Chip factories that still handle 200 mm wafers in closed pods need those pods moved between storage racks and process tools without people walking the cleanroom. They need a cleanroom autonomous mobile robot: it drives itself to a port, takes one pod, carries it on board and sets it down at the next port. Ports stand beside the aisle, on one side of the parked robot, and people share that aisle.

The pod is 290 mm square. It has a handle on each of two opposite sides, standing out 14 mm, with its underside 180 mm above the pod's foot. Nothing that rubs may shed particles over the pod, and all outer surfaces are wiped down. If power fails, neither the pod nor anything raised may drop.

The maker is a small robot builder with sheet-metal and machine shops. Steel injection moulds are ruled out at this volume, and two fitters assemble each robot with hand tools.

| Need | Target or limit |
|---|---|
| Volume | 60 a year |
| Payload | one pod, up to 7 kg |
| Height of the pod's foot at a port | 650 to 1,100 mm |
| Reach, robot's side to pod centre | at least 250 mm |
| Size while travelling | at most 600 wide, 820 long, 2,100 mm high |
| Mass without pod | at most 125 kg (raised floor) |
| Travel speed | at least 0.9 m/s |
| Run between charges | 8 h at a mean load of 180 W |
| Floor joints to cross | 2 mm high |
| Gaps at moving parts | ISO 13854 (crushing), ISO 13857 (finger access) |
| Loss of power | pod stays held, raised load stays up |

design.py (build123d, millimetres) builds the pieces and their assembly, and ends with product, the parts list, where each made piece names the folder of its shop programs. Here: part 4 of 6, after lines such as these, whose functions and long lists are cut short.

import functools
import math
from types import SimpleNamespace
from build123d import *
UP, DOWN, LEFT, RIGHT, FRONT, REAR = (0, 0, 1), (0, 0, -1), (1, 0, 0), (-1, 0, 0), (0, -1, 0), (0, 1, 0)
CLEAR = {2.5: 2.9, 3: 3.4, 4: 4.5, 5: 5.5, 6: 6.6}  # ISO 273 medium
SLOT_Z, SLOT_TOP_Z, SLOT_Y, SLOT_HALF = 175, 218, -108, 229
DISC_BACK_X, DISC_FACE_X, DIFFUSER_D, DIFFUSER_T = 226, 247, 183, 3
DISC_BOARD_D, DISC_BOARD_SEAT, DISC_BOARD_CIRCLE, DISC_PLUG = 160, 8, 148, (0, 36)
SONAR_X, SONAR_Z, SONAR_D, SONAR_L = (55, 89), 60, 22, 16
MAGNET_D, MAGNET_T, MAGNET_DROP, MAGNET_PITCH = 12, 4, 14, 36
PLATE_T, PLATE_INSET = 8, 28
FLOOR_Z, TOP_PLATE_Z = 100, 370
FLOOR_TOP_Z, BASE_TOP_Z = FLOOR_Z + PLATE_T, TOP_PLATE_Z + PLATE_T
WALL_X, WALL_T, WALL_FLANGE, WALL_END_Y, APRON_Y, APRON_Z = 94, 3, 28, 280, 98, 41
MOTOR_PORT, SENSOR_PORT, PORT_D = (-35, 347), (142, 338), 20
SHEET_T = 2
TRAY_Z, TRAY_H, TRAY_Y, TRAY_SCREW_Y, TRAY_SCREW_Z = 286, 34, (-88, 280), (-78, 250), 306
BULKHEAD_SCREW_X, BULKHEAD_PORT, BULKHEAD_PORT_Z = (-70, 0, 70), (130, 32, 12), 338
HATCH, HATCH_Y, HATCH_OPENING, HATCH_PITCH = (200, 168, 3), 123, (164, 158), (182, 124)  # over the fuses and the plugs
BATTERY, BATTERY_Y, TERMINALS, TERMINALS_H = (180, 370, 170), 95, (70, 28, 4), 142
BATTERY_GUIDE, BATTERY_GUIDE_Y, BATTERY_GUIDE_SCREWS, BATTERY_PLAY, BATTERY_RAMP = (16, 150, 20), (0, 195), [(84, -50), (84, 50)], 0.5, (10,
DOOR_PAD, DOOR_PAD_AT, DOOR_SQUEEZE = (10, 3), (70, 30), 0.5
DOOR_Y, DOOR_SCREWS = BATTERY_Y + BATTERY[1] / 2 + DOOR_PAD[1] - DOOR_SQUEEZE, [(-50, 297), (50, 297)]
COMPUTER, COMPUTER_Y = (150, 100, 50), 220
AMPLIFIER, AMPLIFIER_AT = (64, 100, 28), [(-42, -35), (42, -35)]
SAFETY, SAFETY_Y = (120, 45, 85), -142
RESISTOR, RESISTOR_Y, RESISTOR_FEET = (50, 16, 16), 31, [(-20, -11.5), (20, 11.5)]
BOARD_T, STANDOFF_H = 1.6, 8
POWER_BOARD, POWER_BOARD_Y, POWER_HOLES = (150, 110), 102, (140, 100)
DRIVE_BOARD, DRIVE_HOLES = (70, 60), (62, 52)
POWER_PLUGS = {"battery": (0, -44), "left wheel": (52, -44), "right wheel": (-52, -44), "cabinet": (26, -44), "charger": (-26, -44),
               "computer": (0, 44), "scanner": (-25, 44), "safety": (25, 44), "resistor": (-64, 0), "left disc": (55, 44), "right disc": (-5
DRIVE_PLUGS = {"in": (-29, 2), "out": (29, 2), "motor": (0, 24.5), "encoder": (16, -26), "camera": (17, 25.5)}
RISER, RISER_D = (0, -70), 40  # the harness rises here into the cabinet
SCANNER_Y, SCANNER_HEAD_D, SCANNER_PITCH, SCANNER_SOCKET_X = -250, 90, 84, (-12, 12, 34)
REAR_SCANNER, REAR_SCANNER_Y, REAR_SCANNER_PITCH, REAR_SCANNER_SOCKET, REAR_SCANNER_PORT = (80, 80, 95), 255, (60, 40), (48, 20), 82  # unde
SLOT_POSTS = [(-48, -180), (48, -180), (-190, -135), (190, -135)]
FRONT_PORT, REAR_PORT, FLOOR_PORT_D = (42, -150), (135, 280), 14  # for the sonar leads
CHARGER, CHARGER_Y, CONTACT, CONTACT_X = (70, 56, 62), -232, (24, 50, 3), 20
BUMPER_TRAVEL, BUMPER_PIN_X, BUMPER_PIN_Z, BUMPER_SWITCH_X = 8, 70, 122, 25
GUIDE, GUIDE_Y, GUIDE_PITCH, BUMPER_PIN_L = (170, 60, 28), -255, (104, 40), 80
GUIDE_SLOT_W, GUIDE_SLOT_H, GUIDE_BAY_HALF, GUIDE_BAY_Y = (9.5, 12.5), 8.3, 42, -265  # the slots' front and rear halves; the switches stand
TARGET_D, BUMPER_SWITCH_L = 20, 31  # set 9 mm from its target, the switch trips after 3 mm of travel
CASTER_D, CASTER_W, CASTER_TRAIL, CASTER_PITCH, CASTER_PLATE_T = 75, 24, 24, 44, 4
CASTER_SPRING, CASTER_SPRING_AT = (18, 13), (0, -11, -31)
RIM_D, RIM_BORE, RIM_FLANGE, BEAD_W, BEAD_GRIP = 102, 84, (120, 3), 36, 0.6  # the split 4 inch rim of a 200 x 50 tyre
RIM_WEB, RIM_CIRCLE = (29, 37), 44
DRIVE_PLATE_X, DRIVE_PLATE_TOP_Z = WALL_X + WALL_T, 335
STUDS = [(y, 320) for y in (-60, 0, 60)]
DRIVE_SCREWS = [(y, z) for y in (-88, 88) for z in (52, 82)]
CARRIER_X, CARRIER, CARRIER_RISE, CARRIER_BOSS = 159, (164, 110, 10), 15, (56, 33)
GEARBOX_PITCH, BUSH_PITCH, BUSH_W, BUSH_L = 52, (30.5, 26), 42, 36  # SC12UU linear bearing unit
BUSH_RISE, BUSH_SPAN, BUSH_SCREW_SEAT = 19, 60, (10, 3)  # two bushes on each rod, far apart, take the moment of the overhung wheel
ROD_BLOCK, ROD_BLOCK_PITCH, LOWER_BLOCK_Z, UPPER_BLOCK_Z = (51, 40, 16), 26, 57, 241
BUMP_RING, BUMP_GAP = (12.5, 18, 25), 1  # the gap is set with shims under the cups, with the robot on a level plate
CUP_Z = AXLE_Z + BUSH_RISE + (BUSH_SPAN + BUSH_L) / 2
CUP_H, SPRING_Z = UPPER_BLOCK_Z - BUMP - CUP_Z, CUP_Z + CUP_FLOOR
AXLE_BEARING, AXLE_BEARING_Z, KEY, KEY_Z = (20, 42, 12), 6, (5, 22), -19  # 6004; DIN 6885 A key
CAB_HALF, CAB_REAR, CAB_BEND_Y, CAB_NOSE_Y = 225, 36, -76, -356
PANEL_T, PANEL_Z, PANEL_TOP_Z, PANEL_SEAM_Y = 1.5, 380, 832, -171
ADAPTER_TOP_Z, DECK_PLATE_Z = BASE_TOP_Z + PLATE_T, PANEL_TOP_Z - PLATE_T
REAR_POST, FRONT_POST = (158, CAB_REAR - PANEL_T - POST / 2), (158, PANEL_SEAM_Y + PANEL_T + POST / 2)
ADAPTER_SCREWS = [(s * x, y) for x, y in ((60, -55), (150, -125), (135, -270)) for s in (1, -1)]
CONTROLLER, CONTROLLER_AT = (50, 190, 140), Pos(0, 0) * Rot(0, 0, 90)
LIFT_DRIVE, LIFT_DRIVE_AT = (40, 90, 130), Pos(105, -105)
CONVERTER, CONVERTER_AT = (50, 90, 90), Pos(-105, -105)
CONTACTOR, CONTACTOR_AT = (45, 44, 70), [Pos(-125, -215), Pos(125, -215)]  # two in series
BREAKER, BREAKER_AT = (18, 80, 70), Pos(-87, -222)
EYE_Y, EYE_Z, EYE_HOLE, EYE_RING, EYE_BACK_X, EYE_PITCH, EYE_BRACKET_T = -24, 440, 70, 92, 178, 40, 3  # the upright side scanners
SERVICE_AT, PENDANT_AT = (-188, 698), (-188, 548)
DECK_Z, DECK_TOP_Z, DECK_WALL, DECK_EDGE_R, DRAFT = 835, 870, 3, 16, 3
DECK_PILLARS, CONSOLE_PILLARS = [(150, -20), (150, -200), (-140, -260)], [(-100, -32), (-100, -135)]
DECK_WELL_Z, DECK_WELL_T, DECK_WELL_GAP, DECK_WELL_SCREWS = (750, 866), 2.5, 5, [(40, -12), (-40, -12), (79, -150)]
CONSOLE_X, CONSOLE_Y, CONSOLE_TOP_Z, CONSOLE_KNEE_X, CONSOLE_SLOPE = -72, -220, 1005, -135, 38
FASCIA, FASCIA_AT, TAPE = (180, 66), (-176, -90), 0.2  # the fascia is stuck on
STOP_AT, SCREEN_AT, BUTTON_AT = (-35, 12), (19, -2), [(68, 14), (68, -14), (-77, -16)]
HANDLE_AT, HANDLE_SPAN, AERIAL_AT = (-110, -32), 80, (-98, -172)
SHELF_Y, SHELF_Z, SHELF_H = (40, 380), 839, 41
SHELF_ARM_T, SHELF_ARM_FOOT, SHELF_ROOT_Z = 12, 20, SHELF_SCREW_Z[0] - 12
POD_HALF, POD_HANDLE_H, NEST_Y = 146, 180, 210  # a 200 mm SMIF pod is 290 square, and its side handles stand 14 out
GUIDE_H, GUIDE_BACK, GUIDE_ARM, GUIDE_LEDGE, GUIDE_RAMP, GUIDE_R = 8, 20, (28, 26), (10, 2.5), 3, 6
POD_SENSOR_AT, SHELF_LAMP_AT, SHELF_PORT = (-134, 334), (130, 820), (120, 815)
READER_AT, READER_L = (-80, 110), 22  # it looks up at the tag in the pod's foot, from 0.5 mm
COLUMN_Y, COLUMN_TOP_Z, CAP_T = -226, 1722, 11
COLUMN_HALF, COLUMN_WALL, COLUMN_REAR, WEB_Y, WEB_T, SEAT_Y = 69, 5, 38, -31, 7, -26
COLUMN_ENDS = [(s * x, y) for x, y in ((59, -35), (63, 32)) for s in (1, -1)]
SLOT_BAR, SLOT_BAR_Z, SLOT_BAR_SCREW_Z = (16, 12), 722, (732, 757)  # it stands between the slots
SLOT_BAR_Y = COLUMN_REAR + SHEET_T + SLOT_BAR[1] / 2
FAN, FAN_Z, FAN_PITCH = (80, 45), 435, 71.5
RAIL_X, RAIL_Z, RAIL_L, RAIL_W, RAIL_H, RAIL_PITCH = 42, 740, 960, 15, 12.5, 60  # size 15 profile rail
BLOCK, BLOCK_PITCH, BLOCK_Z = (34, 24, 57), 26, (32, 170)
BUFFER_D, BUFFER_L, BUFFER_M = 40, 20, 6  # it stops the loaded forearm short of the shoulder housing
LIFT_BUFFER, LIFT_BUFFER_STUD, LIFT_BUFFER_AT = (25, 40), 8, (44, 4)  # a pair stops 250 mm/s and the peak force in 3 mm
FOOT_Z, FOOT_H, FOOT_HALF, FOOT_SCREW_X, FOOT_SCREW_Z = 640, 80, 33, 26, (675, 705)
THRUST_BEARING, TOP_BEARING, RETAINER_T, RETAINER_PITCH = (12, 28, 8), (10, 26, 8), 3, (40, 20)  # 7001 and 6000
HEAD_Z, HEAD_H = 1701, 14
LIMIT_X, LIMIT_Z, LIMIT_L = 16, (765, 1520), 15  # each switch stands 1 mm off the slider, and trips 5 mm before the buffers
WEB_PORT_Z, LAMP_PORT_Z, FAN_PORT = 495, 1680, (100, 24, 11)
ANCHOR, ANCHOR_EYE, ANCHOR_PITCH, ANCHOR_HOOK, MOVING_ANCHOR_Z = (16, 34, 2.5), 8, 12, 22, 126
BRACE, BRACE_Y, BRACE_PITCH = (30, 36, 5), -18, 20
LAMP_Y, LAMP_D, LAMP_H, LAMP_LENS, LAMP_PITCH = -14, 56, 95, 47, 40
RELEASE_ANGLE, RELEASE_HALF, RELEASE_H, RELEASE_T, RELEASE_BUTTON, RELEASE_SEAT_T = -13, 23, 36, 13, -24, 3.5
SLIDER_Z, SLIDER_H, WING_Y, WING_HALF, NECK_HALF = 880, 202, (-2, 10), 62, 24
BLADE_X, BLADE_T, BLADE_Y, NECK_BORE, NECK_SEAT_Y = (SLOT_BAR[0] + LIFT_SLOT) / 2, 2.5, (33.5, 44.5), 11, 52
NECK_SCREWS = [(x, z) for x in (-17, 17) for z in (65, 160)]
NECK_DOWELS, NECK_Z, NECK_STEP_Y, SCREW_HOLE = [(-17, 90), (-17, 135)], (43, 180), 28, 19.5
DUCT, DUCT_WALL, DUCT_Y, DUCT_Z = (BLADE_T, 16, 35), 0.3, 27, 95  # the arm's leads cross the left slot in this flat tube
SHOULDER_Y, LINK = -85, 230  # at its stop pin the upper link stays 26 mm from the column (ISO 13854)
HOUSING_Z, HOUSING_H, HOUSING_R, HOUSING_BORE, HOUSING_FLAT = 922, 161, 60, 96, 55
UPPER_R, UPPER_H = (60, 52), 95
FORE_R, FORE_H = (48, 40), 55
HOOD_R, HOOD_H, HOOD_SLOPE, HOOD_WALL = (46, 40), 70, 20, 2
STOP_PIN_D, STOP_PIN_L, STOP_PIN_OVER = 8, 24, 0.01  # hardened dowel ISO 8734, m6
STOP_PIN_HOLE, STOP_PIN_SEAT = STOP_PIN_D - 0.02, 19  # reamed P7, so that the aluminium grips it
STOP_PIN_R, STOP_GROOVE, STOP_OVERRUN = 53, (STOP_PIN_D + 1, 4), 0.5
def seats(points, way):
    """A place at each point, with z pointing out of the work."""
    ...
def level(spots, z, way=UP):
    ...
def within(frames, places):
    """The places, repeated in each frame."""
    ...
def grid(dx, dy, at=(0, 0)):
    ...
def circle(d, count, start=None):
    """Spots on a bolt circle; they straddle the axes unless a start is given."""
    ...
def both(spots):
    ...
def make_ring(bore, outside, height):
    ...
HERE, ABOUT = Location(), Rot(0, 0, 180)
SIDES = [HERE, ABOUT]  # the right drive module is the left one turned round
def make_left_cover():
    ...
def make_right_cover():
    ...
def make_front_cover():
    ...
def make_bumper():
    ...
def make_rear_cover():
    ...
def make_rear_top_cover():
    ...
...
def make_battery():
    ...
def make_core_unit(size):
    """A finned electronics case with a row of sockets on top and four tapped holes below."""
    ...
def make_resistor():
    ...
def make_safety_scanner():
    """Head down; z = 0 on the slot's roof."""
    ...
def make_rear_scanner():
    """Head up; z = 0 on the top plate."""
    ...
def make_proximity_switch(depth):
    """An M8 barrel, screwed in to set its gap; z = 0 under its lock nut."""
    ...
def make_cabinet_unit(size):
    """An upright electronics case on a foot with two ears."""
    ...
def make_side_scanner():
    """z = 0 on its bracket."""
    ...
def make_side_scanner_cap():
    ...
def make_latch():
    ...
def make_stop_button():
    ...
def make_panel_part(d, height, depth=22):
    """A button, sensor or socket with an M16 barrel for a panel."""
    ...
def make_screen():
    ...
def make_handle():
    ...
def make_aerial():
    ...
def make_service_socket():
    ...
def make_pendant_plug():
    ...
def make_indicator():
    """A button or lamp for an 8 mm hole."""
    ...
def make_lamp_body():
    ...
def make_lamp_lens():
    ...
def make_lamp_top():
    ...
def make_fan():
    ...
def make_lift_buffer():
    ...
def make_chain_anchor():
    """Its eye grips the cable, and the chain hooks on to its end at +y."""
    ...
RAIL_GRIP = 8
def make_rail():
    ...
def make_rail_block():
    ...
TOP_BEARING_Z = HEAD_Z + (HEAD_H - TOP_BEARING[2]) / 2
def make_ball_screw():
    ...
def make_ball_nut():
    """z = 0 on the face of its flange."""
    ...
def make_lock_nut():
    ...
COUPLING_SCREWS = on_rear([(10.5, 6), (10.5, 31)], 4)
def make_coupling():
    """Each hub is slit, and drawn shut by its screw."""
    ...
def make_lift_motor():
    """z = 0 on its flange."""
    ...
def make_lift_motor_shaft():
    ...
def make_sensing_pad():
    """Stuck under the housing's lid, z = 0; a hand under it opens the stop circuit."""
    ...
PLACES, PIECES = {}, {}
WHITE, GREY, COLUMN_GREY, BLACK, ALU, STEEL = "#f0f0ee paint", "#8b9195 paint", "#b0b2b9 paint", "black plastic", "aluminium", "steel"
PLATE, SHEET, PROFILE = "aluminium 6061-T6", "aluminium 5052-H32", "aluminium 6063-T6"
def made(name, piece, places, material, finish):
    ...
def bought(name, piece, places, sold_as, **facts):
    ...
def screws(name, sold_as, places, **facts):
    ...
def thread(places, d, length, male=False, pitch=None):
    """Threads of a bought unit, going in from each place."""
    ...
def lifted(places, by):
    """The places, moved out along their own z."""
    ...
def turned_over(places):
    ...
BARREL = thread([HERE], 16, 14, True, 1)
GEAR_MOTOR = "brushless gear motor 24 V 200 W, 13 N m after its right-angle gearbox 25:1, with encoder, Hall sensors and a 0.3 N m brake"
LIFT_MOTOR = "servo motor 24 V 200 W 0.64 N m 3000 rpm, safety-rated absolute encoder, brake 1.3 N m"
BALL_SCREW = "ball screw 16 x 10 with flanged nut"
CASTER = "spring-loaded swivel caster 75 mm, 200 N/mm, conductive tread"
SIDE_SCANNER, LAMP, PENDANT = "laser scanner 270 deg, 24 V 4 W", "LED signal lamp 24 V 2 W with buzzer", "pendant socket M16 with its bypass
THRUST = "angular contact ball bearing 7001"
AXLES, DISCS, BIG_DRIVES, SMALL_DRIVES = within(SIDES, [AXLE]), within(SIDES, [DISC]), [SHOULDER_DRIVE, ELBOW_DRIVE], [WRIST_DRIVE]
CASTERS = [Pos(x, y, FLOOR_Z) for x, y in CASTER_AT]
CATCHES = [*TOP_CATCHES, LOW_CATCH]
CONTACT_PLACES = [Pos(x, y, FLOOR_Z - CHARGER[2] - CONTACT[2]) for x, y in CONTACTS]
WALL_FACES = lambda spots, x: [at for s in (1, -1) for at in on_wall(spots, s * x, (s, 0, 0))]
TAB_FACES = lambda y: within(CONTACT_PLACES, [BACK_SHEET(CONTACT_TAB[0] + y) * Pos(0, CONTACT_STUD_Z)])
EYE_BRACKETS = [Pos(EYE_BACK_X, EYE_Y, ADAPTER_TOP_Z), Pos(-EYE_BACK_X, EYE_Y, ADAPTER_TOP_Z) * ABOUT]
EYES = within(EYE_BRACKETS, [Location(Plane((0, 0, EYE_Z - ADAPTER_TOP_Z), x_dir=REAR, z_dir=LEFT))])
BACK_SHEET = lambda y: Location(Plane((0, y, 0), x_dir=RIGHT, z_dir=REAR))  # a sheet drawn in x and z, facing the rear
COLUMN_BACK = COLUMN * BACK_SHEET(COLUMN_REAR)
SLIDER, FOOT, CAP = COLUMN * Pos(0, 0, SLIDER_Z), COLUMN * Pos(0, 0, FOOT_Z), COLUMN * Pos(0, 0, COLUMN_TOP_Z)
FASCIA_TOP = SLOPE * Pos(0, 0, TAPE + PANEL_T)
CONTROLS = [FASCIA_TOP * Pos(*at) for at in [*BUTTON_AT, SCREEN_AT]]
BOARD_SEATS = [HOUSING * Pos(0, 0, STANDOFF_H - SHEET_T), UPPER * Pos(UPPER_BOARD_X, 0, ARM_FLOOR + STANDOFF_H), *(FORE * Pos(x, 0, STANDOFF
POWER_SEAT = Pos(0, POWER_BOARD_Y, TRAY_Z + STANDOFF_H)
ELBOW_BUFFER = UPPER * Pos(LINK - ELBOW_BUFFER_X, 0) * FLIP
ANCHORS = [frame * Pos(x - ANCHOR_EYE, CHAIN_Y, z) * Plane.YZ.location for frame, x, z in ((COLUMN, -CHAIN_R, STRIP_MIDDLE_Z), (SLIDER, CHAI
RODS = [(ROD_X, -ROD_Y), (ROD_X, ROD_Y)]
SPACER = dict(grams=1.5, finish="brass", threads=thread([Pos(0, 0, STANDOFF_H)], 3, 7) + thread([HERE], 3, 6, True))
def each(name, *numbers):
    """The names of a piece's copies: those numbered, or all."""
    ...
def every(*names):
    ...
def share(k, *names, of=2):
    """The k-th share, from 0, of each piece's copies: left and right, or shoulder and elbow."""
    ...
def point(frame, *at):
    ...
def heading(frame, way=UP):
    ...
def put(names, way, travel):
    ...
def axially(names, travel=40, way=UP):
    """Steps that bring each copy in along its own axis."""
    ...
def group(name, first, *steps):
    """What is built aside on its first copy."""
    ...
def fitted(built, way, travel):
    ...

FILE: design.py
def power_plug(name, z, dx=0):
    """From height z down into a socket of the power board."""
    x, y = POWER_PLUGS[name]
    return (x + dx, POWER_BOARD_Y + y, z), (x + dx, POWER_BOARD_Y + y, TRAY_Z + STANDOFF_H + PLUG_H)


def drive_plug(k, name, *heights):
    """Above a socket of drive board k, starting in the socket."""
    return ("lift", "shoulder", "elbow", "elbow")[k], BOARD_SEATS[k], *((*DRIVE_PLUGS[name], z) for z in (PLUG_H, *heights))


def socket_top(size, x, y, z, foot=TRAY_Z + SHEET_T):
    """From height z down into the socket row of a core unit whose middle is at y."""
    return (x, y + 10 - size[1] / 2, z), (x, y + 10 - size[1] / 2, foot + size[2] + 6)


def terminal(size, at, along, z):
    """From height z down into a terminal on a cabinet unit."""
    x, y, _ = point(at, 0, along, 0)
    return (x, y, z), (x, y, ADAPTER_TOP_Z + size[2] + 6)


BEND, PLUG_H, PIN_PITCH = 3.3, 9, 2.5  # a cable's bend radius in diameters; from a board's underside to the mouth of its sockets; Nano-Fit
computer, amplifier = functools.partial(socket_top, COMPUTER, y=COMPUTER_Y), functools.partial(socket_top, AMPLIFIER, y=AMPLIFIER_AT[0][1])
safety = functools.partial(socket_top, SAFETY, y=SAFETY_Y, foot=ROOF_Z)
controller, lift_drive, converter, contactor, second_contactor, breaker = (functools.partial(terminal, *unit) for unit in UNITS)
HANDS = ["left", "right"]
JOINT_PIECES = ["Motor housing", "Motor cap", "Stator", "Front bearing outer", "Rear bearing outer", "Motor cap screw", "Encoder head", "Encoder screw", "Reducer case", "Reducer screw",
                "Cartridge screw", "Preload spring", "Shaft seal", "Case seal"]
OUTPUT_PIECES = ["Reducer output", "Cable tube", "Tube seal", "Pilot seal"]
ROTOR_PIECES = ["Rotor shaft", "Rotor", "Front bearing inner", "Rear bearing inner", "Encoder ring", "Wave generator"]


def of_joint(k, *names):
    """A joint drive's copies: 0 is the shoulder, 1 the elbow and 2 the wrist."""
    return share(k, *names) if k < 2 else every(*("Wrist " + name.lower() for name in names))


def joint_drive(k, name, frame):
    """Motor, encoder and reducer are built as one cartridge, which goes into its socket motor first. The wave generator is pressed on while the shaft's rear end is still free to back it."""
    out, back, of = heading(frame), heading(frame, DOWN), functools.partial(of_joint, k)
    return fitted(group(name, of("Motor housing"), put(of("Front bearing outer", "Front bearing inner"), back, 50), put(of("Rotor shaft"), back, 80),
                        put(of("Shaft seal", "Case seal"), out, 25), put(of("Reducer case", "Reducer output", "Wave generator"), out, 30), axially(of("Cartridge screw")),
                        put(of("Stator", "Rotor"), back, 60), put(of("Rear bearing outer", "Rear bearing inner"), back, 25), put(of("Preload spring"), back, 25),
                        put(of("Motor cap"), back, 25), axially(of("Motor cap screw")), put(of("Encoder head", "Encoder ring"), back, 20), axially(of("Encoder screw"))),
                  out, 90) + axially(of("Reducer screw"))


def tube_unit(k, name, seat, frame):
    """The cable tube is glued into its seat on the bench, true to the pilot, and goes through the rotor with its seals on."""
    back, of = heading(frame, DOWN), functools.partial(of_joint, k)
    return fitted(group(name, seat, put(of("Tube seal", "Pilot seal"), back, 10), put(of("Cable tube"), back, 30)), heading(frame), 90)


def drive_module(k):
    """Built on the bench and hung on its three studs; the wheel goes on last. The rods' blocks are tightened with the rods in their bushes, until the carrier runs freely from stop to stop."""
    out, back, of = heading(SIDES[k], LEFT), heading(SIDES[k], RIGHT), functools.partial(share, k)
    bearings = [step for pair in zip(of("Axle bearing outer"), of("Axle bearing inner")) for step in put(list(pair), back, 40)]
    module = group(f"{HANDS[k]} drive module", of("Wheel carrier"), bearings, put(of("Axle"), out, 80), put(of("Axle nut"), back, 45), axially(of("Axle key"), 20, LEFT),
                   put(of("Wheel motor", "Wheel motor output"), back, 60), axially(of("Wheel motor screw")), put(of("Linear bush"), back, 30), axially(of("Bush screw")),
                   put(of("Spring cup"), UP, 10), put(of("Bump ring"), UP, 75), put(of("Guide rod"), UP, 130), put(of("Wheel spring"), UP, 110), axially(of("Rod block"), 30, DOWN), put(of("Drive plate"), back, 30), axially(of("Rod block screw")))
    return [*fitted(module, out, 160), *put(of("Drive washer"), out, 20), *axially(of("Drive nut", "Drive screw"), 25),
            *fitted(group(f"{HANDS[k]} wheel", of("Wheel rim"), put(of("Tyre"), out, 60), put(of("Rim flange"), out, 10), axially(of("Rim screw"), 15)), out, 90), *axially(of("Wheel screw"))]


def wall(k):
    return fitted(group(f"{HANDS[k]} wall", each(f"{HANDS[k].title()} wall"), axially(each("Wall nut")[k::2] + share(k, "Apron nut"), 10), axially(share(k, "Drive stud"), 30, DOWN), axially(share(k, "Wall grommet"), 10)), heading(SIDES[k], LEFT), 160)


def side_cover(k):
    out, back, of = heading(SIDES[k], LEFT), heading(SIDES[k], RIGHT), functools.partial(share, k)
    disc = group(f"{HANDS[k]} light disc", of("Disc housing"), put(of("Disc board"), out, 20), axially(of("Disc screw")), put(of("Diffuser"), out, 10))
    return fitted(group(f"{HANDS[k]} cover", each(f"{HANDS[k].title()} cover"), put(of("Side ledge", "Rear locator", "Front locator"), back, 60),
                        put(share(2 * k, "Cover magnet", of=5), back, 10), fitted(disc, back, 60), put(each(f"{HANDS[k].title()} cheek"), out, 80)), out, 100)


def end_cover_step(name, ledge, small, out):
    back = [-v for v in out]
    return fitted(group(name.lower(), each(name), put(ledge, back, 200), put(small, back, 200)), out, 300)


if __name__ == "__main__":
    assembly = Compound(children=[
        *made("Floor plate", make_floor_plate(), [Pos(0, 0, FLOOR_Z)], PLATE, ALU),  # Floor plate
        *made("Top plate", make_top_plate(), [Pos(0, 0, TOP_PLATE_Z)], PLATE, GREY),  # Top plate
        *made("Left wall", make_left_wall(), [HERE], SHEET, "black paint"),  # Left wall
        *made("Right wall", make_right_wall(), [HERE], SHEET, "black paint"),  # Right wall
        *screws("Wall screw", "ISO4762 M5x10", level(WALL_FEET, FLOOR_TOP_Z + WALL_T)),  # Wall screw
        *screws("Top plate screw", "ISO10642 M5x16", level(WALL_HEADS + BULKHEAD_SCREWS, BASE_TOP_Z)),  # Top plate screw
        *bought("Wall nut", make_clinch_nut(5), level(WALL_HEADS, TOP_PLATE_Z - WALL_T, DOWN) + level(WALL_ROOFS, ROOF_Z + WALL_T), "CLINCH M5"),  # Wall nut
        *bought("Apron nut", make_clinch_nut(6), turned_over(WALL_FACES(DRIVE_SCREWS, WALL_X)), "CLINCH M6"),  # Apron nut
        *bought("Drive stud", make_ring(0, 6, 20), WALL_FACES(STUDS, WALL_X), "STUD M6x20"),  # Drive stud
        *bought("Wall grommet", make_grommet(WALL_T), WALL_FACES([MOTOR_PORT, SENSOR_PORT], DRIVE_PLATE_X), "rubber grommet 20 x 15 for 3 mm sheet", grams=1, material="rubber", finish="black rubber"),  # Wall grommet
        *bought("Floor grommet", make_grommet(PLATE_T, FLOOR_PORT_D), level(FLOOR_PORTS, FLOOR_TOP_Z) + level([(REAR_SCANNER_PORT, REAR_SCANNER_Y)], BASE_TOP_Z), "rubber grommet 14 x 9 for 8 mm plate", grams=1, material="rubber", finish="black rubber"),  # Floor grommet
        *made("Bulkhead", make_bulkhead(), [HERE], SHEET, ALU),  # Bulkhead
        *bought("Bulkhead nut", make_clinch_nut(5), level(BULKHEAD_SCREWS, FLOOR_TOP_Z + WALL_T) + level(BULKHEAD_SCREWS, TOP_PLATE_Z - WALL_T, DOWN), "CLINCH M5"),  # Bulkhead nut
        *screws("Bulkhead screw", "ISO4762 M5x16", level(BULKHEAD_SCREWS, FLOOR_Z, DOWN)),  # Bulkhead screw
        *bought("Bulkhead grommet", make_window_grommet(*BULKHEAD_PORT, WALL_T), [BACK_SHEET(BULKHEAD_Y) * Pos(0, BULKHEAD_PORT_Z)], "rubber edge grommet 130 x 32 for 3 mm sheet", grams=5, material="rubber", finish="black rubber"),  # Bulkhead grommet
        *made("Hatch", make_hatch(), [Pos(0, HATCH_Y, BASE_TOP_Z)], SHEET, GREY),  # Hatch
        *screws("Hatch screw", "ISO7380 M4x10", level(HATCH_SCREWS, BASE_TOP_Z + HATCH[2])),  # Hatch screw
        *bought("Caster plate", make_caster_plate(), CASTERS, CASTER, grams=120, finish="zinc steel"),  # Caster plate
        *bought("Caster fork", make_caster_fork(), CASTERS, CASTER, grams=140, finish="blackened steel"),  # Caster fork
        *bought("Caster arm", make_caster_arm(), CASTERS, CASTER, grams=110, finish="blackened steel"),  # Caster arm
        *bought("Caster spring", make_ring(0, *CASTER_SPRING), within(CASTERS, [Pos(*CASTER_SPRING_AT)]), CASTER, grams=4, material="TPU", finish="#d9822b rubber"),  # Caster spring
        *bought("Caster wheel", make_caster_wheel(), within(CASTERS, seats([CASTER_HUB], LEFT)), CASTER, grams=130, finish="black rubber"),  # Caster wheel
        *screws("Caster screw", "ISO4762 M6x12", level(CASTER_SCREWS, FLOOR_Z - CASTER_PLATE_T, DOWN)),  # Caster screw
        *made("Charge block", make_charge_block(), [Pos(0, CHARGER_Y, FLOOR_Z - CHARGER[2])], "acetal (POM)", BLACK),  # Charge block
        *made("Charge contact", make_charge_contact(), CONTACT_PLACES, "copper", "nickel"),  # Charge contact
        *screws("Contact screw", "ISO10642 M4x12", within(CONTACT_PLACES, level(CONTACT_SCREWS, 0, DOWN))),  # Contact screw
        *bought("Contact stud", make_ring(0, 5, 12), TAB_FACES(-CONTACT[2]), "STUD M5x12"),  # Contact stud
        *bought("Ring terminal", make_ring_terminal(), TAB_FACES(0), "crimp ring terminal M5 for 4 mm2", grams=2, material="copper", finish="nickel"),  # Ring terminal
        *bought("Terminal nut", make_nut(5, 8, 4.7, 1.5), TAB_FACES(1), "ISO7040 M5"),  # Terminal nut
        *screws("Charge block screw", "ISO4762 M5x20", level(CHARGER_SCREWS, FLOOR_TOP_Z)),  # Charge block screw
        *made("Slot roof", make_slot_roof(), [HERE], SHEET, "black paint"),  # Slot roof
        *screws("Roof screw", "ISO7380 M5x10", level(WALL_ROOFS, SLOT_TOP_Z, DOWN), finish="blackened steel"),  # Roof screw
        *bought("Safety scanner", make_safety_scanner(), [Pos(0, SCANNER_Y, ROOF_Z)], "safety laser scanner 250 deg, 24 V 8 W, with two safety outputs", grams=1200, finish=BLACK, threads=thread(level(grid(SCANNER_PITCH, SCANNER_PITCH), 0, DOWN), 4, 9)),  # Safety scanner
        *bought("Safety controller", make_core_unit(SAFETY), [Pos(0, SAFETY_Y, ROOF_Z)], "safety controller PL e, 24 V 5 W, with two-channel inputs and timed outputs", grams=450, finish="#e9c21b plastic", threads=thread(level(unit_screws(SAFETY), 0, DOWN), 4, 9)),  # Safety controller
        *screws("Scanner screw", "ISO7380 M4x8", level(SCANNER_SCREWS, SLOT_TOP_Z, DOWN), finish="blackened steel"),  # Scanner screw
        *bought("Rear scanner", make_rear_scanner(), [Pos(0, REAR_SCANNER_Y, BASE_TOP_Z)], "compact safety laser scanner 270 deg, 24 V 4 W, with two safety outputs", grams=670, finish=BLACK, threads=thread(level(grid(*REAR_SCANNER_PITCH), 0, DOWN), 4, 10)),  # Rear scanner
        *screws("Rear scanner screw", "ISO7380 M4x16", level(REAR_SCANNER_SCREWS, TOP_PLATE_Z, DOWN)),  # Rear scanner screw
        *made("Slot floor", make_slot_floor(), [Pos(0, 0, SLOT_Z - SHEET_T)], SHEET, "black paint"),  # Slot floor
        *bought("Slot spacer", make_spacer(5, 10, 65), level(SLOT_POSTS, FLOOR_TOP_Z), "hexagon spacer M5 x 65, tapped both ends", grams=13, finish=ALU, threads=thread([Pos(0, 0, 65), FLIP], 5, 12)),  # Slot spacer
        *screws("Slot floor screw", "ISO7380 M5x10", level(SLOT_POSTS, SLOT_Z), finish="blackened steel"),  # Slot floor screw
        *screws("Slot spacer screw", "ISO4762 M5x16", level(SLOT_POSTS, FLOOR_Z, DOWN)),  # Slot spacer screw
        *bought("Battery", make_battery(), [Pos(0, BATTERY_Y, FLOOR_TOP_Z)], "LiFePO4 battery 25.6 V 60 Ah with protection board, fuse and thermistor", grams=19000, finish="dark blue plastic"),  # Battery
        *made("Battery door", make_battery_door(), [Pos(0, 0, FLOOR_TOP_Z)], SHEET, ALU),  # Battery door
        *bought("Battery pad", make_turned([(0, -DOOR_PAD[1]), (DOOR_PAD[0] / 2 - 0.8, -DOOR_PAD[1]), (DOOR_PAD[0] / 2, 0), (0, 0)]), on_rear(both([(DOOR_PAD_AT[0], FLOOR_TOP_Z + DOOR_PAD_AT[1])]), DOOR_Y), "FOOT 10x3"),  # Battery pad
        *screws("Battery door screw", "ISO4762 M5x8", level(DOOR_SCREWS, FLOOR_TOP_Z + SHEET_T)),  # Battery door screw
        *made("Core tray", make_core_tray(), [Pos(0, 0, TRAY_Z)], SHEET, ALU),  # Core tray
        *made("Battery guide", make_battery_guide(), lifted(BATTERY_GUIDES, TRAY_Z), "ABS", BLACK),  # Battery guide
        *bought("Battery guide screw", make_tapping_screw(6.5), within(PLACES["Battery guide"], level(BATTERY_GUIDE_SCREWS, SHEET_T)), "TAPPING 2.9x6.5"),  # Battery guide screw
        *bought("Tray nut", make_clinch_nut(5), turned_over(WALL_FACES(TRAY_SCREWS, WALL_X - SHEET_T)), "CLINCH M5"),  # Tray nut
        *screws("Tray screw", "ISO4762 M5x10", WALL_FACES(TRAY_SCREWS, DRIVE_PLATE_X)),  # Tray screw
        *bought("Computer", make_core_unit(COMPUTER), [Pos(0, COMPUTER_Y, TRAY_Z + SHEET_T)], "fanless navigation computer 12 V 20 W with gyroscope, sonar inputs and digital outputs", grams=900, finish=ALU, threads=thread(level(unit_screws(COMPUTER), 0, DOWN), 4, 9)),  # Computer
        *bought("Wheel amplifier", make_core_unit(AMPLIFIER), level(AMPLIFIER_AT, TRAY_Z + SHEET_T), "servo amplifier 24 V 12 A, 30 A peak, with brake output, safe stop 1 and safe torque off", grams=280, finish="blue paint", threads=thread(level(unit_screws(AMPLIFIER), 0, DOWN), 4, 9)),  # Wheel amplifier
        *screws("Core screw", "ISO7380 M4x8", level(CORE_SCREWS, TRAY_Z, DOWN)),  # Core screw
        *bought("Brake resistor", make_resistor(), [Pos(0, RESISTOR_Y, TRAY_Z + SHEET_T)], "aluminium-clad resistor 4.7 ohm 50 W, with two-core lead", grams=35, finish=ALU),  # Brake resistor
        *screws("Resistor screw", "ISO7380 M3x6", level(RESISTOR_SCREWS, TRAY_Z + SHEET_T + 2)),  # Resistor screw
        *bought("Resistor nut", make_clinch_nut(3), level(RESISTOR_SCREWS, TRAY_Z, DOWN), "CLINCH M3"),  # Resistor nut
        *made("Power board", make_power_board(), [POWER_SEAT], "FR4", "green plastic"),  # Power board
        *bought("Board standoff", make_ring(3, 4.2, STANDOFF_H), lifted([*within([POWER_SEAT], level(grid(*POWER_HOLES), 0)), *within(BOARD_SEATS[:1] + BOARD_SEATS[2:], level(grid(*DRIVE_HOLES), 0))], -STANDOFF_H), "STANDOFF M3x8"),  # Board standoff
        *screws("Power board screw", "ISO4762 M3x6", within([POWER_SEAT], level(grid(*POWER_HOLES), BOARD_T))),  # Power board screw

        *made("Drive plate", make_drive_plate(), within(SIDES, [DRIVE_PLATE]), PLATE, ALU),  # Drive plate
        *bought("Drive washer", make_ring(6.4, 12, 1.6), within(SIDES, on_wall(STUDS + DRIVE_SCREWS, ROD_FACE_X)), "ISO7089 M6"),  # Drive washer
        *bought("Drive nut", make_nut(6, 10, 5.2, 1.8), within(SIDES, on_wall(STUDS, ROD_FACE_X + 1.6)), "ISO7040 M6"),  # Drive nut
        *screws("Drive screw", "ISO4762 M6x20", within(SIDES, on_wall(DRIVE_SCREWS, ROD_FACE_X + 1.6))),  # Drive screw
        *made("Rod block", make_rod_block(), within(SIDES, ROD_BLOCKS), PLATE, ALU),  # Rod block
        *screws("Rod block screw", "ISO7380 M5x20", within(SIDES, ROD_BLOCK_SCREWS)),  # Rod block screw
        *made("Guide rod", make_guide_rod(), within(SIDES, level(RODS, LOWER_BLOCK_Z)), "steel C45", STEEL),  # Guide rod
        *made("Wheel spring", make_wheel_spring(), within(SIDES, level(RODS, SPRING_Z)), "spring steel", "blackened steel"),  # Wheel spring
        *made("Spring cup", make_spring_cup(), within(SIDES, level(RODS, CUP_Z)), "acetal (POM)", BLACK),  # Spring cup
        *bought("Bump ring", make_ring(*BUMP_RING), PLACES["Wheel spring"], "urethane spring 12.5 x 18 x 25, 90 Shore A, 185 N/mm", grams=4, material="TPU", finish="#d9822b rubber"),  # Bump ring
        *made("Wheel carrier", make_wheel_carrier(), AXLES, PLATE, ALU),  # Wheel carrier
        *bought("Linear bush", make_linear_bush(), within(AXLES, level(BUSHES, 0)), "linear ball bearing unit SC12UU", grams=100, finish=ALU, threads=thread(level(grid(*BUSH_PITCH), 0), 5, 12)),  # Linear bush
        *screws("Bush screw", "ISO7380 M5x16", within(AXLES, level(BUSH_SCREWS, CARRIER[2] - BUSH_SCREW_SEAT[1]))),  # Bush screw
        *bought("Axle bearing outer", make_outer_ring(AXLE_BEARING), within(AXLES, [Pos(0, 0, AXLE_BEARING_Z + k * AXLE_BEARING[2]) for k in (1, 0)]), "BEARING 6004"),  # Axle bearing outer
        *bought("Axle bearing inner", make_inner_ring(AXLE_BEARING), PLACES["Axle bearing outer"], "BEARING 6004"),  # Axle bearing inner
        *made("Axle", make_axle(), AXLES, "stainless steel 303", "stainless steel"),  # Axle
        *bought("Axle nut", make_axle_nut(), AXLES, "bearing lock nut KM4, M20 x 1", grams=19, finish="blackened steel", threads=thread([Pos(0, 0, 6)], 20, 6, pitch=1)),  # Axle nut
        *bought("Axle key", make_key(), AXLES, "parallel key DIN 6885 A 5 x 5 x 22", grams=4, finish=STEEL),  # Axle key
        *bought("Wheel motor", make_gear_motor(), AXLES, GEAR_MOTOR, grams=2700, finish="black paint", threads=thread(level(grid(GEARBOX_PITCH, GEARBOX_PITCH), 0), 5, 12)),  # Wheel motor
        *bought("Wheel motor output", make_gearbox_sleeve(), AXLES, GEAR_MOTOR, grams=200, finish=STEEL),  # Wheel motor output
        *screws("Wheel motor screw", "ISO7380 M5x20", within(AXLES, level(grid(GEARBOX_PITCH, GEARBOX_PITCH), CARRIER[2]))),  # Wheel motor screw
        *made("Wheel rim", make_wheel_rim(), lifted(AXLES, RIM_Z), PLATE, ALU),  # Wheel rim
        *bought("Tyre", make_tyre(), lifted(AXLES, RIM_Z), "foam-filled non-marking tyre 200 x 50 for a 4 inch split rim", grams=800, material="rubber", finish="#4d5c60 rubber"),  # Tyre
        *made("Rim flange", make_rim_flange(), lifted(AXLES, RIM_Z + BEADS[1]), SHEET, ALU),  # Rim flange
        *screws("Rim screw", "ISO7380 M4x12", within(PLACES["Rim flange"], level(RIM_SCREWS, RIM_FLANGE[1]))),  # Rim screw
        *screws("Wheel screw", "ISO4762 M6x16", within(AXLES, level(circle(RIM_CIRCLE, 4), RIM_Z + RIM_WEB[1]))),  # Wheel screw

        *made("Bumper", make_bumper(), [HERE], "ABS", WHITE),  # Bumper
        *made("Bumper block", make_bumper_block(), [ABOUT], "ABS", BLACK),  # Bumper block
        *bought("Bumper insert", make_insert(), within([ABOUT], BUMPER_PINS), "INSERT M6x10"),  # Bumper insert
        *bought("Bumper pin", make_shoulder_screw(), PLACES["Bumper insert"], "shoulder screw ISO 7379 8 x 80 M6", grams=38, finish=STEEL, threads=thread([HERE], 6, 9.5, True)),  # Bumper pin
        *made("Bumper spring", make_bumper_spring(), PLACES["Bumper insert"], "stainless steel 304", "stainless steel"),  # Bumper spring
        *made("Bumper guide", make_bumper_guide(), [Pos(0, GUIDE_Y, FLOOR_TOP_Z)], "acetal (POM)", BLACK),  # Bumper guide
        *screws("Bumper guide screw", "ISO4762 M5x25", level(GUIDE_SCREWS, FLOOR_Z, DOWN)),  # Bumper guide screw
        *bought("Bumper switch", make_proximity_switch(BUMPER_SWITCH_L), on_rear(both([(BUMPER_SWITCH_X, BUMPER_PIN_Z)]), GUIDE_BAY_Y), "inductive proximity switch M8, 24 V, 6 mm range, normally closed", grams=12, finish="stainless steel", threads=thread([HERE], 8, BUMPER_SWITCH_L, True, 1)),  # Bumper switch
        *made("Switch target", make_switch_target(), turned_over(within([ABOUT], BUMPER_TARGETS)), "steel DC01", "zinc steel"),  # Switch target
        *bought("Sonar", make_ring(0, SONAR_D, SONAR_L), lifted(within([ABOUT], BUMPER_SONARS) + SONARS, -SONAR_L), "ultrasonic transducer 22 mm, 40 kHz", grams=10, finish=BLACK),  # Sonar
        *made("Front cover", make_front_cover(), [HERE], "ABS", WHITE),  # Front cover
        *made("Rear cover", make_rear_cover(), [HERE], "ABS", GREY),  # Rear cover
        *made("Rear top cover", make_rear_top_cover(), [HERE], "ABS", GREY),  # Rear top cover
        *made("Left cover", make_left_cover(), [HERE], "ABS", GREY),  # Left cover
        *made("Right cover", make_right_cover(), [HERE], "ABS", GREY),  # Right cover
        *made("Side ledge", make_side_ledge(), SIDES, "ABS", BLACK),  # Side ledge
        *made("End ledge", make_end_ledge(), SIDES, "ABS", BLACK),  # End ledge
        *made("Rear ledge", make_rear_ledge(), [HERE], "ABS", BLACK),  # Rear ledge
        *made("Rear locator", make_rear_locator(), SIDES, "ABS", BLACK),  # Rear locator
        *made("Front locator", make_front_locator(), SIDES, "ABS", BLACK),  # Front locator
        *made("Cover catch", make_cover_catch(), CATCHES, "steel DC01", "zinc steel"),  # Cover catch
        *screws("Catch screw", "ISO7380 M4x8", within(CATCHES, CATCH_SCREWS)),  # Catch screw
        *bought("Cover magnet", make_ring(0, MAGNET_D, MAGNET_T), within(CATCHES, MAGNETS), "MAGNET 12x4"),  # Cover magnet
        *made("Disc housing", make_disc_housing(), DISCS, "ABS", "#3a3d40 plastic"),  # Disc housing
        *made("Disc board", make_disc_board(), lifted(DISCS, DISC_BOARD_SEAT), "FR4", "white plastic"),  # Disc board
        *bought("Disc screw", make_tapping_screw(), within(DISCS, level(DISC_SCREWS, DISC_BOARD_SEAT + BOARD_T)), "TAPPING 2.9x9.5"),  # Disc screw

        *made("Diffuser", make_diffuser(), lifted(DISCS, DISC_DEPTH - DIFFUSER_T), "acrylic", "#f6f5f0 plastic"),  # Diffuser
        *made("Left cheek", make_left_cheek(), [HERE], "ABS", GREY),  # Left cheek
        *made("Right cheek", make_right_cheek(), [HERE], "ABS", GREY),  # Right cheek

        *made("Adapter plate", make_adapter_plate(), [Pos(0, 0, BASE_TOP_Z)], PLATE, ALU),  # Adapter plate
        *screws("Adapter screw", "ISO4762 M6x16", level(ADAPTER_SCREWS, ADAPTER_TOP_Z)),  # Adapter screw
        *bought("Riser grommet", make_grommet(2 * PLATE_T, RISER_D), level([RISER], ADAPTER_TOP_Z), "rubber grommet 40 x 35 for 16 mm plate", grams=7, material="rubber", finish="black rubber"),  # Riser grommet
        *made("Frame post", make_frame_post(), level(POSTS, ADAPTER_TOP_Z), PLATE, ALU),  # Frame post
        *made("Door post", make_door_post(), lifted(DOOR_POSTS, ADAPTER_TOP_Z), PLATE, ALU),  # Door post
        *screws("Foot screw", "ISO10642 M6x20", level(POST_ENDS + COLUMN_FEET, BASE_TOP_Z, DOWN)),  # Foot screw
        *made("Deck plate", make_deck_plate(), [Pos(0, 0, DECK_PLATE_Z)], PLATE, ALU),  # Deck plate
        *screws("Deck plate screw", "ISO10642 M6x20", level(POST_ENDS, PANEL_TOP_Z) + level(CONSOLE_PILLARS, DECK_PLATE_Z, DOWN)),  # Deck plate screw
        *made("Deck well", make_deck_well(), [HERE], "ABS", "#3a3d40 plastic"),  # Deck well
        *screws("Deck well screw", "ISO7380 M4x10", level(DECK_WELL_SCREWS, PANEL_TOP_Z + DECK_WELL_T)),  # Deck well screw
        *bought("Arm controller", make_cabinet_unit(CONTROLLER), lifted([CONTROLLER_AT], ADAPTER_TOP_Z), "motion controller 24 V 15 W with CAN and vision input", grams=1300, finish="dark grey paint"),  # Arm controller
        *bought("Lift drive", make_cabinet_unit(LIFT_DRIVE), lifted([LIFT_DRIVE_AT], ADAPTER_TOP_Z), "servo drive 24 V 12 A, 30 A peak, with separate logic and brake supply, dynamic brake, safe stop 1, safely limited speed and position, safe brake control and safe torque off", grams=550, finish="blue paint"),  # Lift drive
        *bought("Converter", make_cabinet_unit(CONVERTER), lifted([CONVERTER_AT], ADAPTER_TOP_Z), "DC-DC converter 24 V 120 W, fused", grams=500, finish=ALU),  # Converter
        *bought("Contactor", make_cabinet_unit(CONTACTOR), lifted(CONTACTOR_AT, ADAPTER_TOP_Z), "safety contactor 24 V DC 40 A, two poles and a mirror contact", grams=330, finish="light grey plastic"),  # Contactor
        *bought("Arm breaker", make_cabinet_unit(BREAKER), lifted([BREAKER_AT], ADAPTER_TOP_Z), "circuit breakers 24 V DC 6 A and 1 A with terminal block", grams=130, finish="light grey plastic"),  # Arm breaker
        *screws("Unit screw", "ISO7380 M4x8", lifted(EAR_SCREWS, ADAPTER_TOP_Z + 2) + level(both(EYE_FEET), ADAPTER_TOP_Z + EYE_BRACKET_T)),  # Unit screw
        *made("Scanner bracket", make_scanner_bracket(), EYE_BRACKETS, SHEET, ALU),  # Scanner bracket
        *bought("Side scanner", make_side_scanner(), EYES, SIDE_SCANNER, grams=220, finish=BLACK, threads=thread(level(both([(EYE_PITCH / 2, 0)]), 0, DOWN), 4, 9)),  # Side scanner
        *bought("Side scanner cap", make_side_scanner_cap(), EYES, SIDE_SCANNER, grams=30, finish="#a2a5a3 plastic"),  # Side scanner cap
        *screws("Side scanner screw", "ISO7380 M4x8", within(EYE_BRACKETS, on_wall(EYE_SCREWS, -EYE_BRACKET_T, RIGHT))),  # Side scanner screw
        *made("Left panel", make_left_panel(), [HERE], SHEET, WHITE),  # Left panel
        *made("Right panel", make_right_panel(), [HERE], SHEET, WHITE),  # Right panel
        *made("Left surround", make_left_surround(), [HERE], "ABS", GREY),  # Left surround
        *made("Right surround", make_right_surround(), [HERE], "ABS", GREY),  # Right surround
        *made("Rear panel", make_rear_panel(), [BACK_SHEET(CAB_REAR)], SHEET, WHITE),  # Rear panel
        *bought("Panel grommet", make_grommet(PANEL_T), within(PLACES["Rear panel"], level([SHELF_PORT], PANEL_T)), "rubber grommet 20 x 15 for 1.5 mm sheet", grams=1, material="rubber", finish="black rubber"),  # Panel grommet
        *screws("Panel screw", "ISO7380 M4x12", on_web(both(FRONT_PANEL_SCREWS), PANEL_SEAM_Y) + on_rear(both(REAR_PANEL_SCREWS), CAB_REAR + PANEL_T)),  # Panel screw
        *made("Cabinet door", make_cabinet_door(), [HERE], SHEET, WHITE),  # Cabinet door
        *bought("Door fastener", make_latch(), LATCHES, "slotted panel fastener M6 x 20, 32 mm head", grams=24, finish="stainless steel", threads=thread([HERE], 6, 20, True)),  # Door fastener
        *bought("Service socket", make_service_socket(), on_rear([SERVICE_AT]), "network socket M16 with its hood", grams=60, finish=BLACK, threads=BARREL),  # Service socket
        *bought("Pendant socket", make_panel_part(32, 46, 14), on_rear([PENDANT_AT]), PENDANT, grams=70, finish=BLACK, threads=BARREL),  # Pendant socket
        *bought("Pendant plug", make_pendant_plug(), on_rear([PENDANT_AT]), PENDANT, grams=50, finish="#d9d8d2 plastic"),  # Pendant plug
        *made("Deck cover", make_deck_cover(), [HERE], "ABS", WHITE),  # Deck cover
        *made("Console", make_console(), [HERE], "ABS", WHITE),  # Console
        *bought("Deck spacer", make_spacer(5, 10, 35, 8), level(DECK_PILLARS, PANEL_TOP_Z), "hexagon spacer M5 x 35 with stud", grams=8, finish=ALU, threads=thread([Pos(0, 0, 35)], 5, 12) + thread([HERE], 5, 8, True)),  # Deck spacer
        *made("Console post", make_console_post(), level(CONSOLE_PILLARS, PANEL_TOP_Z), PLATE, ALU),  # Console post
        *made("Console backing", make_console_backing(), [Pos(0, 0, BACKING_Z)], SHEET, ALU),  # Console backing
        *screws("Console screw", "ISO7380 M5x16", level(CONSOLE_PILLARS, CONSOLE_TOP_Z)),  # Console screw
        *screws("Deck screw", "ISO7380 M5x10", level(DECK_PILLARS, DECK_TOP_Z)),  # Deck screw
        *made("Fascia", make_fascia(), lifted([SLOPE], TAPE), SHEET, "#33302f paint"),  # Fascia
        *bought("Stop collar", make_ring(22.5, 40, 1), [FASCIA_TOP * Pos(*STOP_AT)], "yellow collar for a 22 mm stop button", grams=2, finish="#f2a81d plastic"),  # Stop collar
        *bought("Emergency stop button", make_stop_button(), lifted(PLACES["Stop collar"], 1), "emergency stop button 22 mm, two normally closed contacts", grams=50, finish="#c0281e plastic", threads=thread([HERE], 22, 16, True, 1)),  # Emergency stop button
        *bought("Stop button nut", make_nut(22, 27, 5), [SLOPE * Pos(*STOP_AT, -DECK_WALL) * FLIP], "panel nut M22 x 1", grams=3, finish=BLACK, threads=thread([Pos(0, 0, 5)], 22, 5, pitch=1)),  # Stop button nut
        *bought("On button", make_panel_part(20, 4), CONTROLS[:1], "push button 16 mm, green, 24 V", grams=12, finish="#2f6b3a plastic", threads=BARREL),  # On button
        *bought("Off button", make_panel_part(20, 4), CONTROLS[1:2], "push button 16 mm, red, 24 V", grams=12, finish="#c0281e plastic", threads=BARREL),  # Off button
        *bought("Brake button", make_panel_part(20, 4), CONTROLS[2:3], "push button 16 mm, amber, 24 V", grams=12, finish="#e58a2a plastic", threads=BARREL),  # Brake button
        *bought("Screen", make_screen(), CONTROLS[3:], "panel display 2.8 inch, 24 V 1 W, M16 stem", grams=45, finish="#77748c plastic", threads=BARREL),  # Screen
        *bought("Pod sensor", make_panel_part(20, 2, 46), level([POD_SENSOR_AT], SHELF_Z), "optical pod sensor M16, 24 V, with side lead", grams=25, finish=BLACK, threads=BARREL),  # Pod sensor
        *bought("Tag reader", make_panel_part(20, 2, READER_L), level([READER_AT], SHELF_Z), "RFID read head M16, 24 V, 15 mm range", grams=25, finish=BLACK, threads=BARREL),  # Tag reader
        *bought("Panel nut", make_nut(16, 19, 4), turned_over(lifted(CONTROLS, -PANEL_T - TAPE - DECK_WALL) + on_rear([SERVICE_AT, PENDANT_AT], CAB_REAR - PANEL_T) + level([POD_SENSOR_AT, READER_AT], SHELF_Z - SHEET_T)), "panel nut M16 x 1", grams=3, finish="nickel", threads=thread([Pos(0, 0, 4)], 16, 4, pitch=1)),  # Panel nut
        *bought("Handle", make_handle(), [Pos(*HANDLE_AT, CONSOLE_TOP_Z)], "bow handle, 80 mm centres, M4", grams=35, finish=BLACK, threads=thread(level([(0, -HANDLE_SPAN / 2), (0, HANDLE_SPAN / 2)], 0, DOWN), 4, 12)),  # Handle
        *screws("Handle screw", "ISO7380 M4x12", level(HANDLE_SCREWS, BACKING_Z, DOWN)),  # Handle screw
        *bought("Aerial", make_aerial(), level([AERIAL_AT], CONSOLE_TOP_Z), "wireless network aerial 2.4 and 5 GHz, M6 stem", grams=20, finish=BLACK, threads=thread([HERE], 6, 12, True)),  # Aerial
        *bought("Aerial nut", make_nut(6, 10, 5.2), level([AERIAL_AT], CONSOLE_TOP_Z - DECK_WALL, DOWN), "ISO4032 M6"),  # Aerial nut
        *made("Shelf arm", make_shelf_arm(), [Location(Plane.YZ.offset(s * REAR_POST[0] - SHELF_ARM_T / 2)) for s in (1, -1)], PLATE, WHITE),  # Shelf arm
        *screws("Shelf arm screw", "ISO4762 M6x35", on_rear(both(SHELF_SCREWS), CAB_REAR - PANEL_T + SHELF_ARM_FOOT)),  # Shelf arm screw
        *made("Shelf", make_shelf(), [Pos(0, 0, SHELF_Z)], SHEET, WHITE),  # Shelf
        *made("Pod guide", make_pod_guide(), [Pos(0, NEST_Y, SHELF_Z) * side * Pos(0, -POD_HALF) for side in SIDES], "acetal (POM)", "white plastic"),  # Pod guide
        *screws("Pod guide screw", "ISO10642 M5x20", level(POD_GUIDES, SHELF_Z + GUIDE_H)),  # Pod guide screw
        *bought("Shelf lamp", make_indicator(), on_wall([SHELF_LAMP_AT], -CAB_HALF, RIGHT), "LED indicator 8 mm, 24 V, with two-core lead", grams=2, finish="dark grey plastic", threads=thread([HERE], 8, 9, True, 0.75)),  # Shelf lamp
        *bought("Shelf lamp nut", make_nut(8, 11, 2.5), on_wall([SHELF_LAMP_AT], SHEET_T - CAB_HALF), "panel nut M8 x 0.75", grams=1, finish="nickel", threads=thread([Pos(0, 0, 2.5)], 8, 2.5, pitch=0.75)),  # Shelf lamp nut

        *made("Column", make_column(), [COLUMN], PROFILE, COLUMN_GREY),  # Column
        *made("Column cover", make_column_cover(), [COLUMN], SHEET, COLUMN_GREY),  # Column cover
        *screws("Column cover screw", "ISO7380 M4x8", within([COLUMN], BOW_SCREWS), finish="blackened steel"),  # Column cover screw
        *made("Column cap", make_column_cap(), [CAP], PLATE, COLUMN_GREY),  # Column cap
        *screws("Column cap screw", "ISO10642 M5x20", within([CAP], level(COLUMN_ENDS, CAP_T))),  # Column cap screw
        *bought("Lamp", make_lamp_body(), [CAP * Pos(0, LAMP_Y, CAP_T)], LAMP, grams=120, finish="#cfc8bb plastic", threads=thread(level(both([(LAMP_PITCH / 2, 0)]), 0, DOWN), 4, 12)),  # Lamp
        *bought("Lamp lens", make_lamp_lens(), PLACES["Lamp"], LAMP, grams=40, finish="#ece8e6 plastic"),  # Lamp lens
        *bought("Lamp top", make_lamp_top(), PLACES["Lamp"], LAMP, grams=10, finish="#cfc8bb plastic"),  # Lamp top
        *screws("Lamp screw", "ISO7380 M4x20", within([CAP], level(LAMP_SCREWS, 0, DOWN))),  # Lamp screw
        *made("Slot strip", make_slot_strip(), [COLUMN * Pos(0, 0, STRIP_MIDDLE_Z) * Rot(0, turn, 0) for turn in (180, 0)], PROFILE, COLUMN_GREY),  # Slot strip
        *made("Slot bar", make_slot_bar(), [COLUMN * Pos(0, SLOT_BAR_Y)], PLATE, ALU),  # Slot bar
        *screws("Slot bar screw", "ISO10642 M4x20", within(PLACES["Slot bar"], on_rear(SLOT_BAR_SCREWS, SLOT_BAR[1] / 2) + [Pos(0, 0, COLUMN_TOP_Z + CAP_T)])),  # Slot bar screw
        *bought("Slot bar nut", make_clinch_nut(4), within([COLUMN_BACK], level(SLOT_BAR_SCREWS, 0, DOWN)), "CLINCH M4"),  # Slot bar nut
        *made("Fan plate", make_fan_plate(), [COLUMN_BACK], SHEET, COLUMN_GREY),  # Fan plate
        *bought("Cable entry", make_cable_entry(), [COLUMN_BACK * Pos(0, WEB_PORT_Z, SHEET_T)], "rubber membrane cable entry 100 x 24 for 2 mm sheet", grams=8, material="rubber", finish="black rubber"),  # Cable entry
        *bought("Chain anchor", make_chain_anchor(), ANCHORS, "end bracket of a cable chain 16 x 12.5, inside 10 x 10, with strain relief", grams=6, finish=BLACK),  # Chain anchor
        *screws("Anchor screw", "ISO7380 M3x8", within(ANCHORS, level(ANCHOR_SCREWS, ANCHOR[2]))),  # Anchor screw
        *bought("Anchor nut", make_nut(3, 5.5, 2.4), within(ANCHORS[:1], level(ANCHOR_SCREWS, -SHEET_T, DOWN)), "ISO4032 M3"),  # Anchor nut
        *bought("Anchor spacer", make_spacer(3, 5.5, STANDOFF_H, 6), within([SLIDER], ANCHOR_TAPS), "hexagon spacer M3 x 8 with stud", **SPACER),  # Anchor spacer
        *screws("Strip screw", "ISO7380 M4x8", within([COLUMN], on_rear(STRIP_SCREWS + FAN_PLATE_SCREWS, COLUMN_REAR + SHEET_T))),  # Strip screw
        *bought("Fan", make_fan(), [COLUMN_BACK * Pos(0, FAN_Z, SHEET_T)], "fan 24 V 6 W, 80 mm, 30 m3/h through its particle filter", grams=190, finish=BLACK, threads=thread(level(grid(FAN_PITCH, FAN_PITCH), 0, DOWN), 4, 9)),  # Fan
        *screws("Fan screw", "ISO7380 M4x8", within([COLUMN_BACK], level(FAN_SCREWS, 0, DOWN))),  # Fan screw
        *made("Column brace", make_column_brace(), [COLUMN * Pos(0, BRACE_Y, PANEL_TOP_Z) * side * Pos(COLUMN_HALF, 0) for side in SIDES], PLATE, ALU),  # Column brace
        *screws("Brace screw", "ISO4762 M5x10", lifted(within([COLUMN], BRACE_SCREWS), BRACE[2])),  # Brace screw
        *screws("Brace foot screw", "ISO4762 M5x12", level(BRACE_FEET, PANEL_TOP_Z + BRACE[2])),  # Brace foot screw
        *made("Release box", make_release_box(), [COLUMN * RELEASE_BOX], "ABS", "#fbb515 plastic"),  # Release box
        *bought("Release button", make_indicator(), within([COLUMN], RELEASE_SEAT), "push button 8 mm, red, 24 V, with two-core lead", grams=2, finish="#d4561c plastic", threads=thread([HERE], 8, 9, True, 0.75)),  # Release button
        *bought("Release button nut", make_nut(8, 11, 2.5), turned_over(lifted(PLACES["Release button"], -RELEASE_SEAT_T)), "panel nut M8 x 0.75", grams=1, finish="nickel", threads=thread([Pos(0, 0, 2.5)], 8, 2.5, pitch=0.75)),  # Release button nut
        *bought("Release box screw", make_tapping_screw(), lifted(turned_over(within([COLUMN], RELEASE_SCREWS)), PANEL_T), "TAPPING 2.9x9.5"),  # Release box screw
        *bought("Lift rail", make_rail(), within([COLUMN], [Pos(s * RAIL_X, SEAT_Y, RAIL_Z) for s in (1, -1)]), "profile rail size 15, 960 long", grams=1150, finish=STEEL),  # Lift rail
        *screws("Rail screw", "ISO4762 M4x16", within([COLUMN], on_rear(RAIL_SCREWS, SEAT_Y + RAIL_GRIP))),  # Rail screw
        *bought("Lift buffer", make_lift_buffer(), within([FOOT], level(LIFT_BUFFERS, FOOT_H)) + within([CAP], level(LIFT_BUFFERS, 0, DOWN)), "urethane buffer 25 x 40 with an M6 stud", grams=28, material="TPU", finish="#d9822b rubber", threads=thread([HERE], 6, LIFT_BUFFER_STUD, True)),  # Lift buffer
        *bought("Limit switch", make_proximity_switch(LIMIT_L), within([COLUMN], on_web(LIMITS)), "inductive limit switch M8, 24 V, 2 mm range on all metals", grams=10, finish="stainless steel", threads=thread([HERE], 8, LIMIT_L, True, 1)),  # Limit switch
        *made("Screw foot", make_screw_foot(), [FOOT], PLATE, ALU),  # Screw foot
        *made("Screw head", make_screw_head(), [COLUMN * Pos(0, 0, HEAD_Z)], PLATE, ALU),  # Screw head
        *screws("Web screw", "ISO4762 M5x16", within([COLUMN], on_web(BLOCK_SCREWS))),  # Web screw
        *bought("Thrust bearing outer", make_outer_ring(THRUST_BEARING), [COLUMN * Pos(0, 0, THRUST_Z + k * THRUST_BEARING[2]) for k in (0, 1)], THRUST, grams=14, finish=STEEL),  # Thrust bearing outer
        *bought("Thrust bearing inner", make_inner_ring(THRUST_BEARING), PLACES["Thrust bearing outer"], THRUST, grams=7, finish=STEEL),  # Thrust bearing inner
        *made("Bearing retainer", make_bearing_retainer(), [COLUMN * Pos(0, 0, THRUST_TOP_Z)], "stainless steel 304", "stainless steel"),  # Bearing retainer
        *screws("Retainer screw", "ISO7380 M4x10", within([COLUMN], level(grid(*RETAINER_PITCH), THRUST_TOP_Z + RETAINER_T))),  # Retainer screw
        *bought("Top bearing outer", make_outer_ring(TOP_BEARING), [COLUMN * Pos(0, 0, TOP_BEARING_Z)], "BEARING 6000"),  # Top bearing outer
        *bought("Top bearing inner", make_inner_ring(TOP_BEARING), PLACES["Top bearing outer"], "BEARING 6000"),  # Top bearing inner
        *bought("Ball screw", make_ball_screw(), [COLUMN], BALL_SCREW, grams=1450, finish=STEEL, threads=thread([Pos(0, 0, THRUST_Z + 1)], 12, 13, True, 1)),  # Ball screw
        *bought("Ball nut", make_ball_nut(), [SLIDER], BALL_SCREW, grams=190, finish=STEEL),  # Ball nut
        *screws("Ball nut screw", "ISO4762 M5x20", within([SLIDER], level(NUT_SCREWS, -10, DOWN))),  # Ball nut screw
        *bought("Lock nut", make_lock_nut(), [COLUMN * Pos(0, 0, THRUST_Z)], "bearing lock nut M12 x 1", grams=11, finish="blackened steel", threads=thread([HERE], 12, 9, pitch=1)),  # Lock nut
        *bought("Coupling", make_coupling(), [FOOT * Pos(0, 0, 15)], "clamping bellows coupling 10 to 14 mm, 5 N m", grams=45, finish=ALU, threads=thread(lifted(COUPLING_SCREWS, -4.5), 3, 10)),  # Coupling
        *screws("Coupling screw", "ISO4762 M3x12", within(PLACES["Coupling"], COUPLING_SCREWS)),  # Coupling screw
        *bought("Lift motor", make_lift_motor(), [FOOT], LIFT_MOTOR, grams=1350, finish="black paint"),  # Lift motor
        *bought("Lift motor shaft", make_lift_motor_shaft(), [FOOT], LIFT_MOTOR, grams=100, finish=STEEL),  # Lift motor shaft
        *screws("Lift motor screw", "ISO4762 M5x16", within([FOOT], level(MOTOR_SCREWS, -8, DOWN))),  # Lift motor screw

        *made("Slider", make_slider(), [SLIDER], PLATE, COLUMN_GREY),  # Slider
        *made("Cable duct", make_cable_duct(), [SLIDER * Pos(BLADE_X, 0, DUCT_Z) * BACK_SHEET(DUCT_Y)], "stainless steel 304", "stainless steel"),  # Cable duct
        *bought("Rail block", make_rail_block(), [SLIDER * Pos(x, SEAT_Y, z) for x, z in LINEAR_BLOCKS], "profile rail block size 15", grams=150, finish=STEEL, threads=thread(on_rear(grid(BLOCK_PITCH, BLOCK_PITCH), BLOCK[1]), 4, 6)),  # Rail block
        *screws("Rail block screw", "ISO4762 M4x16", within([SLIDER], on_rear(WING_SCREWS, WING_Y[1]))),  # Rail block screw
        *bought("Neck dowel", make_ring(0, 5, 16), within([SLIDER], on_rear(NECK_DOWELS, NECK_Y - 9)), "ISO2338 5x16"),  # Neck dowel
        *screws("Neck screw", "ISO4762 M6x45", within([SLIDER], on_web(NECK_SCREWS, NECK_SEAT_Y))),  # Neck screw
        *made("Shoulder housing", make_shoulder_housing(), [HOUSING], PLATE, "#9d9fa2 paint"),  # Shoulder housing
        *bought("Stop pin", make_ring(0, STOP_PIN_D + STOP_PIN_OVER, STOP_PIN_L), [HOUSING * Pos(0, STOP_PIN_R, HOUSING_H - STOP_PIN_SEAT)], "hardened dowel pin ISO 8734 8 m6 x 24", grams=9, finish=STEEL),  # Stop pin
        *made("Housing lid", make_housing_lid(), [HOUSING * Pos(0, 0, -SHEET_T)], SHEET, "#9d9fa2 paint"),  # Housing lid
        *screws("Housing lid screw", "ISO7380 M3x8", within([HOUSING], level(HOUSING_LID_SCREWS, -SHEET_T, DOWN))),  # Housing lid screw
        *bought("Sensing pad", make_sensing_pad(), PLACES["Housing lid"], "safety sensing pad 119 x 143 x 30, 24 V, 24 mm overtravel, two normally closed channels", grams=170, material="rubber", finish="black rubber"),  # Sensing pad
        *made("Upper link", make_upper_link(), [UPPER], PLATE, "#c2c1bb paint"),  # Upper link
        *bought("Buffer", make_ring(CLEAR[BUFFER_M], BUFFER_D, BUFFER_L), [ELBOW_BUFFER], "urethane buffer 40 x 20, 80 Shore A, on a 16 mm steel sleeve", grams=50, material="TPU", finish="#d9822b rubber"),  # Buffer
        *screws("Buffer screw", "ISO4762 M6x30", lifted(PLACES["Buffer"], BUFFER_L)),  # Buffer screw
        *made("Hood", make_hood(), [UPPER * Pos(0, 0, UPPER_H)], "ABS", "#c2c1bb paint"),  # Hood
        *screws("Hood screw", "ISO7380 M3x8", within([UPPER], level(HOOD_SCREWS, UPPER_H + HOOD_WALL))),  # Hood screw
        *made("Forearm", make_forearm(), [FORE], PLATE, "#b5b4b0 paint"),  # Forearm
        *made("Forearm lid", make_forearm_lid(), [FORE * Pos(0, 0, -SHEET_T)], SHEET, "#b5b4b0 paint"),  # Forearm lid
        *screws("Forearm lid screw", "ISO7380 M3x8", within([FORE], level(FORE_LID_SCREWS, -SHEET_T, DOWN))),  # Forearm lid screw
        *made("Wrist cap", make_wrist_cap(), [FORE * Pos(LINK, 0, FORE_H)], PLATE, ALU),  # Wrist cap
        *made("Drive board", make_drive_board(), BOARD_SEATS, "FR4", "green plastic"),  # Drive board
